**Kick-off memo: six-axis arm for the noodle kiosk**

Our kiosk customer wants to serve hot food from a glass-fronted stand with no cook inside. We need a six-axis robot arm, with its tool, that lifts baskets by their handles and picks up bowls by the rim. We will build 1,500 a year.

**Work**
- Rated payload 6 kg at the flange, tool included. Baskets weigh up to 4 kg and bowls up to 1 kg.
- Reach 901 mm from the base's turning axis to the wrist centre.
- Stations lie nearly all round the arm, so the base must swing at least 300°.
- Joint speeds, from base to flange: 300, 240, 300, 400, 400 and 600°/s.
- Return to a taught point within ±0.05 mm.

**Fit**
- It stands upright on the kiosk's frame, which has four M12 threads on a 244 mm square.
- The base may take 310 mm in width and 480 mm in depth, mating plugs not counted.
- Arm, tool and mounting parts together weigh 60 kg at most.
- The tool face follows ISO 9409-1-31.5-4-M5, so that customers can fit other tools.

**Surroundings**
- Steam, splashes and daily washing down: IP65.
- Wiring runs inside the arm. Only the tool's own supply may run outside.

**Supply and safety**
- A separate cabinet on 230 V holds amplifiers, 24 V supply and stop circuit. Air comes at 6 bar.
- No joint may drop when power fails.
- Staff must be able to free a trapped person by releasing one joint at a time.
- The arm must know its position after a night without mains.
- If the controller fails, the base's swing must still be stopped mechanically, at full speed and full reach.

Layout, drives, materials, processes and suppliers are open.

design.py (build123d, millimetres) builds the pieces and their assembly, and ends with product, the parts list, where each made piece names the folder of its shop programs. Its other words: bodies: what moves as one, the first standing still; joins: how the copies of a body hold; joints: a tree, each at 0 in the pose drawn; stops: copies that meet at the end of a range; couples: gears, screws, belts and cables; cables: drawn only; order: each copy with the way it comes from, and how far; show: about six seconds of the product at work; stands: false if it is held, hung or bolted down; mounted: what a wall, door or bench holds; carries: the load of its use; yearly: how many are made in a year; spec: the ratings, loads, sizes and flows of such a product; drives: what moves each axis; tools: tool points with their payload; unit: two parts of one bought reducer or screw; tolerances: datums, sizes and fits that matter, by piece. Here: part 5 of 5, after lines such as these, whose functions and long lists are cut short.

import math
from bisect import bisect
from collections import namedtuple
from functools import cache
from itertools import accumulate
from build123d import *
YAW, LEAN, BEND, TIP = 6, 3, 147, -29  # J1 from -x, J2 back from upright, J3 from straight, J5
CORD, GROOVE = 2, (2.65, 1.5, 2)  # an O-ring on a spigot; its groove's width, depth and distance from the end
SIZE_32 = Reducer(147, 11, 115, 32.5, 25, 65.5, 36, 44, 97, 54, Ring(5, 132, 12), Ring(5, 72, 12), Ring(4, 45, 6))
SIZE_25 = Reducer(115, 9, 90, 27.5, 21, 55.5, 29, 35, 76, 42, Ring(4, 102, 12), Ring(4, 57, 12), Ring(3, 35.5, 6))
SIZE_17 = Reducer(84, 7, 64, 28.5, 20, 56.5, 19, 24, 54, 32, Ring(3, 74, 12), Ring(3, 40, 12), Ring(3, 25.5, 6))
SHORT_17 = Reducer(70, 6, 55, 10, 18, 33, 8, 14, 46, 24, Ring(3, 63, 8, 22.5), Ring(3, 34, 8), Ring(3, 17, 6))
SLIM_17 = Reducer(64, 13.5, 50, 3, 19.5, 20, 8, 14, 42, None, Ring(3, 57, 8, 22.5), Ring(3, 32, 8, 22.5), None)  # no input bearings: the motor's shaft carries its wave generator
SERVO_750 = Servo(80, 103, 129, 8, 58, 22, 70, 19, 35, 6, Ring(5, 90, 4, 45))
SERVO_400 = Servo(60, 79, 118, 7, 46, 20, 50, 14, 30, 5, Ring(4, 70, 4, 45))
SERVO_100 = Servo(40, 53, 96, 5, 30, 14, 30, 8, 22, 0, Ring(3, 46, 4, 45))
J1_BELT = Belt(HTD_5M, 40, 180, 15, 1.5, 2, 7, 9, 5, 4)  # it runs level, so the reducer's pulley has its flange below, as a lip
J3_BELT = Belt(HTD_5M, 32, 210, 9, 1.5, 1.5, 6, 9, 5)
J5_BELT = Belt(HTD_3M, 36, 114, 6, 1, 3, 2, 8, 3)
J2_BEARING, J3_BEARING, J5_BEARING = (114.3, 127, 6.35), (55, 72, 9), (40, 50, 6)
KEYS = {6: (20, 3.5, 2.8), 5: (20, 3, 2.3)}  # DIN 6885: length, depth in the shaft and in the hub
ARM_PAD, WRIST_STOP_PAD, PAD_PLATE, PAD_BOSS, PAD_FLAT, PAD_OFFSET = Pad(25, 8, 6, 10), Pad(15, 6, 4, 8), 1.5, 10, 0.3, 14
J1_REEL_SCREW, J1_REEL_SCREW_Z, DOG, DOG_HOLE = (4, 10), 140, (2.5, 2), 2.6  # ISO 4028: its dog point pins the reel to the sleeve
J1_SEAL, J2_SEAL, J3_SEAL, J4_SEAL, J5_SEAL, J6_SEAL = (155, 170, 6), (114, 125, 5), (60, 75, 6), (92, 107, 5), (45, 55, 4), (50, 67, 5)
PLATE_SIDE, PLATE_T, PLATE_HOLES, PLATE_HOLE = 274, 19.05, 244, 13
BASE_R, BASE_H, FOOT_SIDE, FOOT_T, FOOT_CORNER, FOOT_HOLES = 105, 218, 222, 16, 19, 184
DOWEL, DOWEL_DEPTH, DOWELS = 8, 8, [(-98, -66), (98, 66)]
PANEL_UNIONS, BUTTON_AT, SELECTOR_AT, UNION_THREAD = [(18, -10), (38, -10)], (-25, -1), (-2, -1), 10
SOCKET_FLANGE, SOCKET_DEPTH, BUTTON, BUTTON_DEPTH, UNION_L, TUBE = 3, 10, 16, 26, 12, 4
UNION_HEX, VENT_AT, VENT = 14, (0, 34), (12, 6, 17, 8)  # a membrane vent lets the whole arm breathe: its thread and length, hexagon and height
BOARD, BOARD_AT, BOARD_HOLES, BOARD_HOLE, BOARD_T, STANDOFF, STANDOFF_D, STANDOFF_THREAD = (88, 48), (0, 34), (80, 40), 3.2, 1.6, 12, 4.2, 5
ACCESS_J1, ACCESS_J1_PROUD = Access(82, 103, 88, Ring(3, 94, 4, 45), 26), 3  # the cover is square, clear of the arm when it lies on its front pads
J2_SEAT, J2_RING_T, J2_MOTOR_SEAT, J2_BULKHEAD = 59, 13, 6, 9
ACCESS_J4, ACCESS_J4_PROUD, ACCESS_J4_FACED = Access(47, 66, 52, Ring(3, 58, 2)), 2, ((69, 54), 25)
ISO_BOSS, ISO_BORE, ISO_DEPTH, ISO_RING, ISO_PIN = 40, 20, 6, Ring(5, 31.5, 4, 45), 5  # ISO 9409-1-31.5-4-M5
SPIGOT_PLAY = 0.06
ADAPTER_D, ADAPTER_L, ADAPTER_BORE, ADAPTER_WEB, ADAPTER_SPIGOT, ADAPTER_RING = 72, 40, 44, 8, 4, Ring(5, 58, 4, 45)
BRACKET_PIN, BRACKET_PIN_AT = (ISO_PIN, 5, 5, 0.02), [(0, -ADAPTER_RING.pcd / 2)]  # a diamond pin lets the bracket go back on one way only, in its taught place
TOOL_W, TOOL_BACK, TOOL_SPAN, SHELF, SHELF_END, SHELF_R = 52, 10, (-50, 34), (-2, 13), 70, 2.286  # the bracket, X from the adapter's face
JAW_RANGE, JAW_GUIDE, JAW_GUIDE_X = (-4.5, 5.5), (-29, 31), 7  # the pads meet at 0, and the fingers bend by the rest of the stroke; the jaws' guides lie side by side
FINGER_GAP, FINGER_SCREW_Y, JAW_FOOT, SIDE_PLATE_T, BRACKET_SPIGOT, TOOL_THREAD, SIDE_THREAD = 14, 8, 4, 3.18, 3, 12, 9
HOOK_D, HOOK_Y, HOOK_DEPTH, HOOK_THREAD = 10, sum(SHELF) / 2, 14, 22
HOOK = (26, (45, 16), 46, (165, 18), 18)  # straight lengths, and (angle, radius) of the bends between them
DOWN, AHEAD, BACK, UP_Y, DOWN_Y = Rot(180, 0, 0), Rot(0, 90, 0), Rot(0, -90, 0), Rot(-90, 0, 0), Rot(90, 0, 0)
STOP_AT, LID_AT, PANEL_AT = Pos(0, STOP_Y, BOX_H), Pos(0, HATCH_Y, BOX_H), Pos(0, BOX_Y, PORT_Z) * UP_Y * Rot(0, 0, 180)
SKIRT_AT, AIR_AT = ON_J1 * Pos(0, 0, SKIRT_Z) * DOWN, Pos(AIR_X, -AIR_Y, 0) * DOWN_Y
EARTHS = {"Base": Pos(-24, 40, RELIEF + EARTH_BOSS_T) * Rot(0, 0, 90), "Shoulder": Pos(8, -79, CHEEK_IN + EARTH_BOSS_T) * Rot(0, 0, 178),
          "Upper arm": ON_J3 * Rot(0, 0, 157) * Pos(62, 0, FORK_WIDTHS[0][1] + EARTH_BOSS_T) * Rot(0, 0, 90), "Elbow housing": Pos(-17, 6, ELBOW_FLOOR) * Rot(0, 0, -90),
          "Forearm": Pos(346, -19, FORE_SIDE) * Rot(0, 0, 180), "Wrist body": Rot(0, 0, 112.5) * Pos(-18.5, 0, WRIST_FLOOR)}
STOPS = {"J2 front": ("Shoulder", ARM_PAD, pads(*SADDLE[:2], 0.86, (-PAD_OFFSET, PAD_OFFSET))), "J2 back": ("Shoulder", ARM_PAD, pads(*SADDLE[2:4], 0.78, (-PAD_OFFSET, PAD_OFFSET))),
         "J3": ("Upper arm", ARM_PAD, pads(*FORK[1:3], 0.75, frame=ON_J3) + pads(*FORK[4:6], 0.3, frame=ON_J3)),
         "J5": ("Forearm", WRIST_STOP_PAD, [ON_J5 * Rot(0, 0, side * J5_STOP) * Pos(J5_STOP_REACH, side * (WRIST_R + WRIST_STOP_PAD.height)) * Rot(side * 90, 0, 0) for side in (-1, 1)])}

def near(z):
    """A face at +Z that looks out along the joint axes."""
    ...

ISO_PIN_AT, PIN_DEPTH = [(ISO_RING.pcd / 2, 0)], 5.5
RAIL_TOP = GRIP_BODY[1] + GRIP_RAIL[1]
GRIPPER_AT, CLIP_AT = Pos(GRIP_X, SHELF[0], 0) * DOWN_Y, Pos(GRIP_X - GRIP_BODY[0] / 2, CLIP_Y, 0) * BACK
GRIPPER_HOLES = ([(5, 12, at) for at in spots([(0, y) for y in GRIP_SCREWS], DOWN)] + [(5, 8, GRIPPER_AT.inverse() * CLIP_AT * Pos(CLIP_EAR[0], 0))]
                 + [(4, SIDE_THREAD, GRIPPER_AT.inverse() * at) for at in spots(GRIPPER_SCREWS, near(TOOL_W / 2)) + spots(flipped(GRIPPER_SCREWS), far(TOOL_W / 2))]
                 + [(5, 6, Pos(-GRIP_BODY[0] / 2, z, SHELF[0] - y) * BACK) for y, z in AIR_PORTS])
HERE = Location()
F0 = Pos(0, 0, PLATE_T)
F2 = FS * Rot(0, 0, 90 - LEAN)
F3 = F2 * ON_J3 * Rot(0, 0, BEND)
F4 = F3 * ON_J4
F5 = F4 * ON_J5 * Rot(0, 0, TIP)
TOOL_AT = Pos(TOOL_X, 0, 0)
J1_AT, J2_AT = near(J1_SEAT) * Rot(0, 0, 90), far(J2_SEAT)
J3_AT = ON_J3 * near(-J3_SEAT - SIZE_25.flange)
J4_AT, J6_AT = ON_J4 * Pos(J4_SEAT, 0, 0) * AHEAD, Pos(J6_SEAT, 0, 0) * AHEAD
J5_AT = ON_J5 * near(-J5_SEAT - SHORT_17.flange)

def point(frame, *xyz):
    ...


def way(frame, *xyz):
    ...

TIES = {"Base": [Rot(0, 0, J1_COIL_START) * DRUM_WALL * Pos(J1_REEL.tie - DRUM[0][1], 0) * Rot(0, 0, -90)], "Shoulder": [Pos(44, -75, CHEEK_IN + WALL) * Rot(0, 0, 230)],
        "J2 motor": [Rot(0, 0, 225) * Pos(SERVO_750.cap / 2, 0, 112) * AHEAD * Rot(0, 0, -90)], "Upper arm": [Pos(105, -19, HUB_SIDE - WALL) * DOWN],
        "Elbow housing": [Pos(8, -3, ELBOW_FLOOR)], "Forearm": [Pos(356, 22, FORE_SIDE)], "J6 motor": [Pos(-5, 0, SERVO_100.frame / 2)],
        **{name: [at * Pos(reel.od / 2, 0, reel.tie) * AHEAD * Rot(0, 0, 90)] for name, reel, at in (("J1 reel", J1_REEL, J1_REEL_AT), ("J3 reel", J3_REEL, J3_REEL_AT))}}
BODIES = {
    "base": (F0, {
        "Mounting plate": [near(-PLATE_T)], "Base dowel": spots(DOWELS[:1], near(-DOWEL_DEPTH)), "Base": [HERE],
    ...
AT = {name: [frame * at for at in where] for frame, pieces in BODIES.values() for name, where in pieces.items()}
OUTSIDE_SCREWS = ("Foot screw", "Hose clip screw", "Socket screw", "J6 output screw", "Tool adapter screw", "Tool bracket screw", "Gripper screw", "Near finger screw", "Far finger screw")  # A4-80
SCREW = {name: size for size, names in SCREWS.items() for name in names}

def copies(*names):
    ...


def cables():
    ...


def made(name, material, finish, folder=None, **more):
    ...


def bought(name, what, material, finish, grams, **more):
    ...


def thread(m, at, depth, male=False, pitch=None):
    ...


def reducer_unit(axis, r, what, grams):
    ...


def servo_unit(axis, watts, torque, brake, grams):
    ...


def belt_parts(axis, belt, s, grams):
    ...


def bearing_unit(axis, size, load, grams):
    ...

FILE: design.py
def seal(axis, size, grams):
    return bought(f"{axis} seal", "rotary shaft seal {} x {} x {}, type A, FKM".format(*size), "rubber FKM", "black rubber", grams)  # slim sections, from a seal maker's special list


def stop_unit(name, size):
    what = f"stop buffer {size.d} x {size.height} with stainless plate and stud M{size.m} x {size.stud}, polyurethane 90 Shore A"
    plate_g, pad_g = (8, 3.8) if size is ARM_PAD else (2.9, 1)
    return (bought(f"{name} stop stud", what, "stainless steel", "stainless steel", plate_g, threads=[thread(size.m, HERE, size.stud, True)])
            | bought(f"{name} stop pad", what, "TPU", "#d8dcdc rubber", pad_g))


def key(axis, b, grams):
    return bought(f"{axis} key", f"parallel key DIN6885 A {b} x {b} x {KEYS[b][0]}, steel C45", "steel", "steel", grams)


CASTING, ALLOY, STEEL, STAINLESS, WHITE = "aluminium A356", "aluminium 6061-T6", "mild steel S235", "stainless steel 304", "#f2f5f5"  # the castings are heat-treated to T6 before milling
ACETAL, FILM = "acetal (POM)", "PET"
FRAMELESS = "frameless torque motor 60 x 10, bore 33, 0.5 N m, 6000 rpm winding"
RING_BRAKE = "spring-applied ring brake 0.6 N m, 24 V, bore 33, 76 x 12"
ENCODER_KIT = "hollow-shaft absolute encoder kit, read head and code ring, bore 33, 17 bits, multi-turn on a 3.6 V cell, 5 V, serial, flying lead"
# 120 N at the pads is 26 N m on a jaw, and 650 N on the end rollers of its guide
GRIPPER = "parallel air gripper for long fingers, double-acting cylinder, bore 25, stroke 20, 120 N at 6 bar, hardened crossed roller guides 60 long, 40 N m a jaw"
UNION = dict(what="push-in bulkhead union M10x1, 4 mm tube, 10 bar, with O-ring under its 14 mm hexagon", material="brass", finish="nickel", grams=12, threads=[thread(UNION_THREAD, HERE, UNION_L, True, 1)])
COVERS = ("Shoulder", "Elbow", "Belt", "Wrist")
SPONGE_GASKETS = {"Shoulder gasket": "Shoulder", "Elbow gasket": "Upper arm", "Belt gasket": "Upper arm"}  # their foam is closed-cell silicone sponge with skins, 50 kPa at 25%
PIECES = {}
for entry in [
    made("Mounting plate", ALLOY, "aluminium"), made("Base", CASTING, "#1b1c20 paint"), made("Motor lid", STEEL, "#1b1c20 paint"), made("Connector plate", STEEL, "#1b1c20 paint"),
    *(made(name, CASTING, f"{WHITE} paint") for name in ("Shoulder", "Upper arm", "Elbow housing", "Forearm", "Wrist body")),
    *(made(f"{name} cover", "PC-ABS", f"{WHITE} plastic") for name in COVERS),
    *(made(name, "foam", "#d8dcdc rubber") for name in SPONGE_GASKETS),
    made("Wrist gasket", "silicone", "#d8dcdc rubber"), *(made(f"{name} gasket", "silicone", "black rubber") for name in ("Lid", "Connector")),
    *(made(name, ALLOY, "aluminium") for name in ("J2 output flange", "J4 motor housing", "J6 motor adapter")),
    *(made(f"{axis} trunnion", ALLOY, "hard anodised aluminium") for axis in ("J3", "J5")), made("J2 pocket ring", "silicone", "#d8dcdc rubber"),
    made("Tool adapter", ALLOY, "anodised aluminium"),
    made("Tool bracket", ALLOY, "anodised aluminium", threads=[thread(HOOK_D, Pos(SHELF_END, HOOK_Y, 0) * AHEAD, HOOK_DEPTH + 2)]),
    made("Basket hook", STAINLESS, "stainless steel", threads=[thread(HOOK_D, BACK, HOOK_THREAD, True)]),
    *(made(name, "steel C45", "blackened steel") for name in ("J2 coupling", "J2 clamp cap", "J4 rotor shaft")),
    *(made(name, STAINLESS, "stainless steel") for name in ("J1 stop pin", "J1 seal ring", "J2 seal ring", "J4 seal ring", "Tool flange", "Hose bracket")),
    *(made(f"{side} finger", "titanium Ti-6Al-4V", "titanium", "finger") for side in ("Near", "Far")),
    *(made(name, ALLOY, "anodised aluminium") for name in ("J1 cable sleeve", "J1 access cover", "J4 access cover", "Side plate")), made("J4 cable sleeve", ALLOY, "dark grey ptfe"), made("Service board", "FR4", "green"),
    *(made(f"{axis} reel", ALLOY, "anodised aluminium") for axis in ("J1", "J3")),
    made("J1 cable tray", ACETAL, "white plastic", flexible=True), made("J3 cable guard", FILM, "white plastic", flexible=True),
    bought("J1 reel screw", "set screw with dog point ISO 4028 M{} x {}, steel 45H".format(*J1_REEL_SCREW), "steel", "blackened steel", 0.7,
           threads=[thread(J1_REEL_SCREW[0], near(J1_REEL_SCREW[1] - DOG[1]), J1_REEL_SCREW[1] - DOG[1], True)]),
    reducer_unit("J1", SIZE_32, "strain wave reducer, hollow unit 32, 80 to 1, 118 N m, bore 36", (3060, 900, 400)),
    reducer_unit("J2", SIZE_32, "strain wave reducer, hollow unit 32 of the high-torque series, 120 to 1, 178 N m, bore 36", (3060, 900, 400)),
    reducer_unit("J3", SIZE_25, "strain wave reducer, hollow unit 25 of the high-torque series, 100 to 1, 87 N m, bore 29", (1428, 420, 190)),
    reducer_unit("J4", SIZE_17, "strain wave reducer, hollow unit 17, 80 to 1, 22 N m, bore 19", (780, 230, 120)),
    reducer_unit("J5", SHORT_17, "strain wave reducer, short unit size 17, 80 to 1, 17 N m", (330, 150, 40)),
    reducer_unit("J6", SLIM_17, "strain wave reducer, short unit size 17 for a motor shaft, 50 to 1, 11 N m", (250, 155, 20)),
    servo_unit("J1", 750, 2.4, 2.5, (2600, 500)), servo_unit("J2", 750, 2.4, 2.5, (2600, 500)), servo_unit("J3", 400, 1.27, 1.3, (1400, 270)),
    servo_unit("J5", 100, 0.32, 0.32, (520, 80)), servo_unit("J6", 100, 0.32, 0.32, (520, 80)),
    belt_parts("J1", J1_BELT, SERVO_750, (29, 165)), belt_parts("J3", J3_BELT, SERVO_400, (18, 80)), belt_parts("J5", J5_BELT, SERVO_100, (5, 28)),
    key("J1", 6, 7), key("J2", 6, 7), key("J3", 5, 4),
    bearing_unit("J2", J2_BEARING, 2.7, (52, 48)), bearing_unit("J3", J3_BEARING, 8.1, (45, 38)), bearing_unit("J5", J5_BEARING, 2.5, (12, 11)),
    seal("J1", J1_SEAL, 40), seal("J2", J2_SEAL, 19), seal("J3", J3_SEAL, 15), seal("J4", J4_SEAL, 20), seal("J5", J5_SEAL, 6), seal("J6", J6_SEAL, 12),
    bought("J4 stator", FRAMELESS, "steel", "copper", 138), bought("J4 rotor", FRAMELESS, "steel", "nickel", 54),
    bought("J4 brake", RING_BRAKE, "steel", "zinc steel", 230), bought("J4 brake disc", RING_BRAKE, "steel", "blackened steel", 35),
    bought("J4 encoder", ENCODER_KIT, "aluminium", "black paint", 26), bought("J4 encoder magnet", ENCODER_KIT, "steel", "nickel", 16),
    bought("J4 encoder spacer", "aluminium round spacer M3 x 5, plain, outside 6", "aluminium", "aluminium", 0.3),
    bought("Base diamond pin", "diamond locating pin 8, shank 10, head 9, hardened and ground", "steel", "ground steel", 5),
    bought("Bracket dowel", "diamond locating pin 5, shank 5, head 5, hardened and ground stainless steel", "stainless steel", "ground steel", 1.2),
    *(bought(name, "cable tie 3.6 x 140 on a pliant base 19 x 19 for bonding, nylon", "PA66", "black plastic", 1.3, flexible=True) for name in [*(f"{link} cable tie" for link in TIES), "Upper arm guide tie"]),
    bought("J4 sleeve tie", "cable tie 3.6 x 100, nylon", "PA66", "black plastic", 0.4, flexible=True), *(stop_unit(name, size) for name, (_, size, _) in STOPS.items()),
    *(bought(f"{side} grip pad", "push-in stem bumper 18 x 7 for an 8 mm hole, food-grade silicone, 60 Shore A", "silicone", "#3a4448 rubber", 2.5) for side in ("Near", "Far")),
    bought("Hose clip", "P-clip 12 mm, band 12 wide, rubber-lined stainless steel, M5", "stainless steel", "stainless steel", 7),
    bought("J1 stop buffer", "rubber buffer sleeve 15 x 11.5 x 20, 90 Shore A", "rubber NBR", "black rubber", 1.8),
    {f"{name} O-ring": {"bought": f"ORING {d - 2 * GROOVE[1]:g}x{CORD}", "material": "rubber FKM"} for name, d in (("J1 access", ACCESS_J1.bore), ("J4 access", ACCESS_J4.bore), ("J2 journal", J2_SEAL[0]))},
    bought("Vent", "screw-in pressure equalising vent M12x1 with PTFE membrane and O-ring, stainless, IP67", "stainless steel", "stainless steel", 14, threads=[thread(VENT[0], HERE, VENT[1], True, 1)]),
    *(bought(f"J2 locking {part}", "taper locking element 19 x 24 x 6.3, two slit cones", "steel", "ground steel", 4) for part in ("ring", "cone")),
    *(bought(f"{name} cover limiter", "headed compression limiter for M3, knurled, heat-set, 5 x 4, head 8, stainless", "stainless steel", "stainless steel", 0.5) for name in COVERS),
    bought("Hose grommet", "rubber grommet for a 16 mm hole, 16 x 12, 2 mm panel", "rubber EPDM", "black rubber", 1.4, flexible=True),
    bought("Motor socket", "hybrid circular panel socket, square flange 46 with gasket, 12 poles 400 V 20 A, 20 poles 400 V 7.5 A, leading earth, keyed, IP65", "zinc", "nickel", 130),
    bought("Signal socket", "circular panel socket, square flange 31 with gasket, 26 poles, 60 V, 5 A, keyed, screened, IP65", "zinc", "nickel", 45),
    bought("Brake release button", "stainless push button with guard collar for a 16 mm hole, momentary, 24 V 5 A, with panel seal, IP65", "stainless steel", "stainless steel", 20, threads=[thread(BUTTON, HERE, 15, True, 1)]),
    bought("Brake selector", "key-operated rotary switch for a 16 mm hole, off and six ways, key free at off only, 24 V 1 A, with panel seal, IP65", "zinc", "nickel", 28, threads=[thread(BUTTON, HERE, 15, True, 1)]),
    bought("Button nut", "hex lock nut M16x1, 19 across flats, 2.5 high", "brass", "nickel", 2, threads=[thread(BUTTON, near(2.5), 2.5, pitch=1)]),
    bought("Union nut", "bulkhead nut M10x1, 12 across flats, 4 high", "brass", "nickel", 1.6, threads=[thread(UNION_THREAD, near(4), 4, pitch=1)]),
    bought("Air inlet union", **UNION), bought("Air outlet union", **UNION),
    bought("Air elbow", "miniature push-in elbow M5, 4 mm tube, 14 high, swivelling, 10 bar", "brass", "nickel", 5, threads=[thread(5, HERE, 4, True)]),
    bought("Throttle valve", "in-line one-way throttle valve, 4 mm tube, 10 bar", "brass", "nickel", 12),
    bought("Tube sleeve", "rubber chafe sleeve 13 x 4 x 14", "rubber EPDM", "black rubber", 2),
    bought("Gripper", GRIPPER, "aluminium", "anodised aluminium", 480, threads=[thread(m, at, depth) for m, depth, at in GRIPPER_HOLES]),
    *(bought(f"{side} jaw", GRIPPER, "stainless steel", "stainless steel", 105) for side in ("Near", "Far")),
    {"Base dowel": {"bought": "ISO2338 8x16"}, "Tool dowel": {"bought": "ISO2338 5x10"},
     "Foot washer": {"bought": "ISO7089 M10", "finish": "stainless steel"}, "Hook nut": {"bought": f"ISO4035 M{HOOK_D}", "finish": "stainless steel"},
     "Earth stud": {"bought": "STUD M4x12"}, "Earth nut": {"bought": "ISO10511 M4"}},
    bought("Board standoff", "blind clinch standoff M3, 12 long, tapped 5 deep, steel", "zinc steel", "zinc steel", 1.1, threads=[thread(3, near(STANDOFF), STANDOFF_THREAD)]),
    *(bought(f"{link} earth lug", "bare ring terminal 2.5 mm2, M4", "copper, tinned", "tin", 1.2) for link in EARTHS),
    *(bought(f"{link} earth washer", "serrated lock washer DIN 6798 A, M4, stainless", "stainless steel", "stainless steel", 0.2) for link in EARTHS),
    {name: {"bought": size, "finish": "stainless steel" if size.startswith("ISO7380") or name in OUTSIDE_SCREWS else "blackened steel"} for name, size in SCREW.items()},
]:
    PIECES |= entry


def put(*names, travel, side=1, frame=None):
    """One step; it comes along the Z axis of the first copy named, or of frame."""
    first, number = copies(*names)[0].rsplit("-", 1)
    frame = frame or AT[first][int(number) - 1]
    return {"put": copies(*names), "from": way(frame, 0, 0, side), "travel": travel}


def group(name, first, steps, frame, travel):
    """Built aside, then brought in along the Z axis of frame."""
    return [{"group": name, "steps": [{"put": copies(*first)}, *steps]}, {"put": ["@" + name], "from": way(frame), "travel": travel}]


def fit_stops(name):
    return [put(f"{name} stop stud-{k}", f"{name} stop pad-{k}", travel=20) for k in (1, 2)]


def tie(*names):
    return {"put": copies(*names), "in_place": "tied"}


def reducer_parts(axis):
    return [f"{axis} reducer", f"{axis} reducer output", f"{axis} reducer input"]


def fit_reducer(axis, hub, frame):
    return [*group(f"{axis} reducer", reducer_parts(axis), [put(f"{axis} {hub}", travel=40), put(f"{axis} {hub} screw", travel=40)], frame, 130), put(f"{axis} reducer screw", travel=90)]


def fit_motor(axis):
    steps = [put(f"{axis} motor plate", travel=50), put(f"{axis} motor screw", travel=140), *([put(f"{axis} key", travel=70)] if f"{axis} key" in AT else []),
             put(f"{axis} motor pulley", travel=50), put(f"{axis} set screw", travel=60)]
    return [*group(f"{axis} motor", [f"{axis} motor", f"{axis} motor shaft"], steps, AT[f"{axis} motor"][0], 200),
            {"put": copies(f"{axis} belt"), "in_place": "wound"},  # the endless belt is slipped on with the motor slid in
            put(f"{axis} plate screw", travel=70)]  # a spring gauge pulls the plate to the belt's tension


def fit_trunnion(axis):
    return [put(f"{axis} bearing outer ring", f"{axis} bearing inner ring", travel=90), put(f"{axis} seal", travel=90, side=-1), put(f"{axis} trunnion", travel=90), put(f"{axis} trunnion screw", travel=70)]


def fit_earth(link, travel):
    return [put(f"{link} earth {part}", travel=travel) for part in ("lug-1", "washer-1", "screw")]


def of_cover(name, part, k):
    """The limiters or screws of the k-th cover of that name."""
    count = len(AT[f"{name} cover {part}"]) // len(AT[f"{name} cover"])
    return copies(f"{name} cover {part}")[k * count:][:count]


def fit_covers(name):
    return [step for k, seat in enumerate(AT[f"{name} cover"]) for step in (
        put(f"{name} gasket-{k + 1}", travel=50), *group(f"{name.lower()} cover {k + 1}", [f"{name} cover-{k + 1}"], [put(*of_cover(name, "limiter", k), travel=30)], seat, 50),
        put(*of_cover(name, "screw", k), travel=50))]


def stretch(name):
    return {"put": copies(f"{name} O-ring"), "in_place": "opened"}


def fit_access(axis, travel):
    return [*group(f"{axis} access", [f"{axis} access cover"], [stretch(f"{axis} access")], AT[f"{axis} access cover"][0], travel), put(f"{axis} access screw", travel=travel)]


ORDER = [  # the harness is drawn in link by link, ahead of each motor; a cradle holds each link in its fork until its reducer is screwed on
    {"put": copies("Mounting plate")}, put("Base dowel", "Base diamond pin", travel=30), put("Base", travel=40), put("Foot washer", travel=230), put("Foot screw", travel=250),
    *fit_earth("Base", 30), put("J1 cable tray", travel=180), tie("Base cable tie"),
    *group("J1 reel", ["J1 reel"], [tie("J1 reel cable tie")], F0, 180),  # it stands on the tray, inside its coil, until the sleeve comes
    *fit_reducer("J1", "pulley", F0), put("J1 seal ring", travel=40), put("J1 stop pin", travel=70), put("J1 stop buffer", travel=40),
    *group("shoulder", ["Shoulder"], [put("J1 seal", travel=30, side=-1), put("J2 seal", travel=50)], F0, 40), put("J1 output screw", travel=280), put("J1 cable sleeve", travel=360),
    put("J1 reel screw", travel=40), *fit_access("J1", 230), *fit_motor("J1"),  # the reel's screw is reached through the empty motor box
    *fit_stops("J2 front"), *fit_stops("J2 back"), *fit_earth("Shoulder", 30), tie("Shoulder cable tie"),
    *group("upper arm", ["Upper arm"], [*fit_reducer("J2", "coupling", F2 * DOWN), put("J2 pocket ring", travel=30), *fit_stops("J3")], F2 * AHEAD, 200),
    put("J2 output flange", travel=50), put("J2 flange screw", travel=50), put("J2 output screw", travel=60),
    *group("J2 journal", ["J2 seal ring"], [put("J2 bearing inner ring", "J2 bearing outer ring", travel=40, side=-1), stretch("J2 journal")], F2, 60), put("J2 journal screw", travel=60),
    *fit_earth("Upper arm", 30), tie("Upper arm cable tie", "Upper arm guide tie"),
    *group("J2 motor", ["J2 motor", "J2 motor shaft"], [put("J2 key", travel=70)], F2, 180), put("J2 motor screw", travel=150),  # it centres on its shaft before it is screwed down
    put("J2 locking ring", "J2 locking cone", travel=90), put("J2 clamp cap", travel=90), put("J2 clamp screw", travel=90), tie("J2 motor cable tie"),
    put("Elbow housing", frame=F2 * UP_Y, travel=200), *fit_reducer("J3", "pulley", F2 * DOWN), put("J3 output screw", travel=180),
    *fit_earth("Elbow housing", 150), tie("Elbow housing cable tie"), put("J3 reel", travel=90), *fit_trunnion("J3"),
    put("J3 cable guard-1", travel=50), tie("J3 reel cable tie"), put("J3 cable guard-2", travel=30), *fit_motor("J3"),  # the guards are curled to pass the window
    *group("J4 drive", ["J4 motor housing"], [
        put("J4 stator", travel=70),
        *group("J4 rotor", reducer_parts("J4"), [put("J4 rotor shaft", travel=20, side=-1), put("J4 rotor screw", travel=60), put("J4 rotor", travel=60, side=-1)], F3 * AHEAD, 100),
        put("J4 reducer screw", travel=40), put("J4 brake", "J4 brake disc", travel=40), put("J4 encoder magnet", travel=20), put("J4 encoder spacer", travel=20),
        put("J4 encoder", travel=20), put("J4 brake screw", travel=40)], F3 * AHEAD, 110),
    put("J4 housing screw", travel=50), put("J4 seal", travel=30, side=-1), *group("forearm", ["Forearm"], [put("J4 seal ring", travel=20)], F4 * AHEAD, 30),
    put("J4 output screw", travel=300), put("J4 cable sleeve", travel=400), tie("J4 sleeve tie"), *fit_access("J4", 150),
    *fit_stops("J5"), put("Wrist body", frame=F4 * AHEAD, travel=130), *fit_reducer("J5", "pulley", F4 * DOWN), put("J5 output screw", travel=120),
    *fit_earth("Wrist body", 100), *fit_trunnion("J5"), *fit_motor("J5"),
    *group("J6 drive", ["J6 motor", "J6 motor shaft"], [put("J6 reducer input", travel=30), put("J6 set screw-1", travel=40), put("J6 set screw-2", travel=40),
                                                        put("J6 motor adapter", travel=40), put("J6 motor screw", travel=120), put("J6 reducer", "J6 reducer output", travel=30)], F5 * AHEAD, 140),
    put("J6 reducer screw", travel=50), put("J6 seal", travel=20, side=-1), put("Tool flange", travel=20), put("J6 output screw", travel=30), *fit_earth("Forearm", 30), tie("Forearm cable tie", "J6 motor cable tie"),
    put("Connector gasket", travel=30), *group("connector plate", ["Connector plate"], [
        put("Board standoff", travel=20), put("Motor socket", travel=30), put("Signal socket", travel=30), put("Socket screw", travel=40), put("Vent", travel=20), put("Air inlet union", travel=40), put("Union nut", travel=30),
        put("Earth stud", travel=20, side=-1), put("Base earth lug-2", travel=20), put("Base earth washer-2", travel=20), put("Earth nut", travel=20),
        put("Brake release button", travel=50), put("Brake selector", travel=50), put("Button nut", travel=40), put("Service board", travel=30), put("Board screw", travel=30)], F0 * PANEL_AT, 50),
    put("Connector plate screw", travel=40), put("Lid gasket", travel=30), put("Motor lid", travel=30), put("Lid screw", travel=30),
    *fit_covers("Shoulder"), *fit_covers("Elbow"), *fit_covers("Belt"), *fit_covers("Wrist"),
    put("Air outlet union", travel=60), *group("hose bracket", ["Hose bracket"], [put("Hose grommet", travel=20)], F4 * AIR_AT, 20), put("Hose bracket screw", travel=50),
    put("Tube sleeve", travel=20), put("Throttle valve-1", travel=40), put("Throttle valve-2", travel=40),
    put("Tool dowel", travel=20), put("Tool adapter", travel=20), put("Tool adapter screw", travel=60), put("Bracket dowel", travel=20),
    put("Tool bracket", frame=F5 * AHEAD, travel=20), put("Tool bracket screw", travel=90),
    *group("hook", ["Basket hook"], [put("Hook nut", travel=30, side=-1)], F5 * AHEAD, 30),
    *group("gripper", ["Gripper", "Near jaw", "Far jaw"], [put("Air elbow", travel=20), put("Hose clip", travel=20), put("Hose clip screw", travel=30)], F5 * TOOL_AT * GRIPPER_AT, 70), put("Gripper screw", travel=50),
    put("Side plate-1", travel=20), put("Side plate-2", travel=20, side=-1), put(*copies("Side plate screw")[:6], travel=30), put(*copies("Side plate screw")[6:], travel=30),
    *(step for side in ("Near", "Far") for step in (*group(f"{side.lower()} finger", [f"{side} finger"], [put(f"{side} grip pad", travel=20)], F5 * AHEAD, 50), put(f"{side} finger screw", travel=40))),
]


def hinge(name, on, moves, frame, span=None):
    more = {"range": span} if span else {}
    if name == "J4":  # with the elbow folded as drawn, the throttle valves meet the upper arm at about 145 degrees; the whole range needs it opened
        more["after"] = {"J3": -60}
    return {"name": name, "type": "hinge", "on": on, "moves": moves, "at": point(frame), "axis": way(frame), **more}


def pin_holes(datums, where, z, position, *more):
    return {"general": "ISO 2768-mK", "datums": datums, "features": [{"at": at, "size": "H7", "position": position} for at in [*([x, y, z] for x, y in where), *more]]}


J1_FROM_FRONT = YAW - 90
AXES = [  # name, carrying link, driven link, frame, range from the pose, ratio, rated and peak N m, degrees a second
    ("J1", "base", "shoulder", F0 * J1_AT, [-170 - J1_FROM_FRONT, 170 - J1_FROM_FRONT], 80, 118, 304, 300),
    ("J2", "shoulder", "upper arm", F2 * near(-J2_SEAT), [LEAN - 100, LEAN + 135], 120, 178, 333, 240),
    ("J3", "upper arm", "elbow", F2 * J3_AT, [-120 - BEND, 156 - BEND], 100, 87, 157, 300),
    ("J4", "elbow", "forearm", F3 * J4_AT, [-185, 185], 80, 22, 43, 400),
    ("J5", "forearm", "wrist", F4 * J5_AT, [-120 - TIP, 120 - TIP], 80, 17, 43, 400),
    ("J6", "wrist", "tool", F5 * J6_AT, [-360, 360], 50, 7, 18, 600)]
# The joints run their whole ranges with a bare flange. With this tool the controller keeps J5 above -55 from the pose, short of where the fingers meet the throttle valves and the elbow, and J6 within 120 for the hose.
BELTED = ("J1", "J3", "J5")
HOOK_POINT = point(AT["Basket hook"][0] * Pos(HOOK[0], -HOOK[1][1]) * Rot(0, 0, -HOOK[1][0]) * Pos(HOOK[2], HOOK[1][1] - HOOK[3][1]))  # the middle of its curl

product = {
    "name": "Six-axis robot arm for a food kiosk, with tong and basket hook",
    "yearly": 1500,
    "pieces": PIECES,
    "bodies": {body: copies(*pieces) for body, (_, pieces) in BODIES.items()},
    "joins": [
        *([clinched, "Connector plate-1", "press"] for clinched in copies("Board standoff", "Earth stud")),  # clinched: their heads sink into the sheet
        *([tie, f"{link}-1", "glue"] for link in TIES for tie in copies(f"{link} cable tie")),
        ["Upper arm guide tie-1", "Upper arm-1", "glue"], ["J4 sleeve tie-1", "J4 cable sleeve-1", "tie"], ["J1 cable tray-1", "Base-1", "rests"],
        ["J3 cable guard-1", "J3 trunnion-1", "glue"], ["J3 cable guard-2", "Upper arm-1", "glue"],  # on transfer tape, so that they peel off
        *([sponge, f"{link}-1", "glue"] for name, link in SPONGE_GASKETS.items() for sponge in copies(name)),  # the sponge has a self-adhesive back
        *([limiter, cover, "press"] for name in COVERS for k, cover in enumerate(copies(f"{name} cover")) for limiter in of_cover(name, "limiter", k)),
        *([soft, stud, "glue"] for name in STOPS for soft, stud in zip(copies(f"{name} stop pad"), copies(f"{name} stop stud"))),  # they come bonded
        *([f"{a}-1", f"{b}-1", "press"] for a, b in (
            ("J1 seal", "Shoulder"), ("J2 seal", "Shoulder"), ("J3 seal", "Elbow housing"), ("J4 seal", "Elbow housing"), ("J5 seal", "Wrist body"), ("J6 seal", "Wrist body"),
            ("J1 stop buffer", "J1 stop pin"), ("Hose grommet", "Hose bracket"),  # the grommet is buttoned into its hole
            ("J2 pocket ring", "Upper arm"), ("J2 bearing outer ring", "Shoulder"), ("Near grip pad", "Near finger"), ("Far grip pad", "Far finger"),
            ("Base dowel", "Mounting plate"), ("Base diamond pin", "Mounting plate"), ("Tool dowel", "Tool flange"), ("Bracket dowel", "Tool adapter"))),
        *([f"{a}-1", f"{b}-1", "glue"] for a, b in (
            ("J4 stator", "J4 motor housing"), ("J4 rotor", "J4 rotor shaft"), ("J4 encoder magnet", "J4 rotor shaft"),
            ("J1 cable sleeve", "Shoulder"), ("J4 cable sleeve", "Forearm"), ("J1 seal ring", "Base"), ("J4 seal ring", "Forearm"),
            ("J2 bearing inner ring", "J2 seal ring"), ("J3 bearing inner ring", "J3 trunnion"), ("J5 bearing inner ring", "J5 trunnion"),
            ("J3 reel", "Elbow housing"), ("J3 bearing outer ring", "Elbow housing"), ("J5 bearing outer ring", "Wrist body")))],  # the bearings and the reel in a weak retaining compound, which a puller breaks
    "joints": [
        *(hinge(name, on, moves, frame, span) for name, on, moves, frame, span, *_ in AXES),
        *(hinge(f"{name} input", "upper arm" if name == "J2" else on, f"{name} input", frame) for name, on, _, frame, *_ in AXES),
        *(hinge(f"{name} motor", on, f"{name} motor shaft", AT[f"{name} motor"][0]) for name, on, *_ in AXES if name in BELTED),
        *({"name": jaw, "type": "slide", "on": "tool", "moves": jaw, "at": point(BODIES[jaw][0], 0, 0, RAIL_TOP), "axis": way(BODIES[jaw][0], 0, 1, 0), "range": list(JAW_RANGE)} for jaw in ("near jaw", "far jaw"))],
    "stops": [{"joint": f"{side.lower()} jaw", "at": at, "between": [f"{side} jaw-1", "Gripper-1"]} for side in ("Near", "Far") for at in JAW_RANGE],
    "couples": [
        *({"follows": f"{name} input", "drive": name, "ratio": ratio if name == "J2" else -ratio, "between": copies(f"{name} reducer input", f"{name} reducer output"), "unit": True}
          for name, _, _, _, _, ratio, *_ in AXES),
        *({"follows": f"{name} motor", "drive": f"{name} input", "between": copies(f"{name} motor pulley", f"{name} pulley"), "belt": f"{name} belt-1"} for name in BELTED)],
    "drives": [
        *({"joint": name, "by": copies("J4 stator", "J4 rotor") if name == "J4" else copies(f"{name} motor", f"{name} motor shaft"), "rated": rated, "peak": peak, "speed": speed, "brake": True}
          for name, *_, rated, peak, speed in AXES),
        *({"joint": f"{side.lower()} jaw", "by": copies("Gripper", f"{side} jaw"), "rated": 120, "peak": 120, "speed": 70} for side in ("Near", "Far"))],  # one piston moves both jaws together
    "tools": [{"on": "Basket hook-1", "at": HOOK_POINT, "payload_kg": 4}, {"on": "Near finger-1", "at": point(AT["Near grip pad"][0]), "payload_kg": 1}],
    # Rails, all from the controller's cabinet, whose two-channel stop circuit takes away torque and drops the brakes:
    #   325 V DC link from 230 V: amplifiers of J1 and J2 (15 A peak), J3 (8 A), J5 and J6 (3 A); 48 V, 10 A peak: amplifier of J4. J1 to J4 use the motor socket's twelve 20 A poles.
    #   Each motor has a screened power cable of thin-wall 600 V ETFE cores: three phases and earth of 0.75 mm2 (J1, J2), 0.5 (J3, J4) or 0.25 (J5, J6), and a brake pair of 0.14.
    #   24 V, 3 A: an output for each brake, in its power cable. For a rescue the keyed selector picks one brake, and the guarded button feeds it through the service board while it is held.
    #   When the mains fail, a 24 V battery of 1.2 Ah in the cabinet supplies this button alone.
    #   5 V, 1 A: the six multi-turn encoders, each by its own screened cable from the signal socket to its amplifier's serial input: a 0.25 mm2 pair for the 5 V, and two pairs of 0.08.
    #   The third pair comes from the 3.6 V cell on the service board, which keeps all six turn counts without mains.
    #   Earth: a core in each power cable, and a 2.5 mm2 wire with crimped branches to the connector plate and all six castings.
    #   The cabinet has the mains fuse and each amplifier's overcurrent trip; the service board has its own fuse.
    #   6 bar air: a 5/2 valve in the cabinet, two tubes, two throttle valves, the gripper. The valves hang in their tubes and swing with them, but are listed with the forearm
    "cables": cables(),
    "order": ORDER,
    "show": [
        {"move": {"J1": -70, "J2": 30, "J3": -35, "J5": 25, "near jaw": JAW_RANGE[1], "far jaw": JAW_RANGE[1]}, "seconds": 1.2},
        {"move": {"J2": 48, "J3": -48, "J5": 30, "J6": 90}, "seconds": 0.8},
        {"move": {"near jaw": 0, "far jaw": 0}, "seconds": 0.3},
        {"move": {"J2": 10, "J3": -45, "J5": 10}, "seconds": 0.8},
        {"move": {"J1": 110, "J4": 45, "J6": 45}, "seconds": 1.4},
        {"move": {"J2": 30, "J3": -55, "J4": 100, "J5": -20, "near jaw": JAW_RANGE[1], "far jaw": JAW_RANGE[1]}, "seconds": 0.8},
        {"move": {"J1": 0, "J2": 0, "J3": 0, "J4": 0, "J5": 0, "J6": 0, "near jaw": 0, "far jaw": 0}, "seconds": 1.4}],
    "tolerances": {
        "Tool flange": pin_holes([[0, ISO_BOSS / 2 - 1, 0], [0, 0, -ISO_DEPTH / 2]], ISO_PIN_AT, -PIN_DEPTH / 2, 0.02),
        "Tool adapter": pin_holes([[0, ADAPTER_D / 2 - 5, 0], [0, (ISO_BORE - SPIGOT_PLAY) / 2, -ADAPTER_SPIGOT / 2]], ISO_PIN_AT, PIN_DEPTH / 2, 0.02, [*BRACKET_PIN_AT[0], ADAPTER_L - PIN_DEPTH / 2]),
        "Tool bracket": pin_holes([[0, TOOL_SPAN[0] + 5, 0], [-BRACKET_SPIGOT / 2, (ADAPTER_BORE - 0.05) / 2, 0]], [], 0, 0.02, [PIN_DEPTH / 2, BRACKET_PIN_AT[0][1], 0]),
        "Base": pin_holes([[BASE_R, BASE_R - 20, 0], [*DOWELS[0], DOWEL_DEPTH / 2]], DOWELS, DOWEL_DEPTH / 2, 0.04),
        "Mounting plate": pin_holes([[0, 0, PLATE_T], [*DOWELS[0], PLATE_T - DOWEL_DEPTH / 2]], DOWELS, PLATE_T - DOWEL_DEPTH / 2, 0.08)},
    "carries": [{"on": ["Basket hook-1"], "newtons": 40}],
    "stands": False,
    "mounted": ["Mounting plate-1"],
    "spec": {
        "grams": 52000,
        "volts": 230, "watts": 1200, "ip": 65, "mates": [["Tool flange-1", f"PCD {ISO_RING.pcd}"]],
        "flows": [{"of": "air", "bar": 6, "in": point(inlet, 0, 0, UNION_L - 2), "out": point(elbow, 0, 0, -2), "bore": 2.5} for inlet, elbow in zip(AT["Air inlet union"], AT["Air elbow"][::-1])]},
}
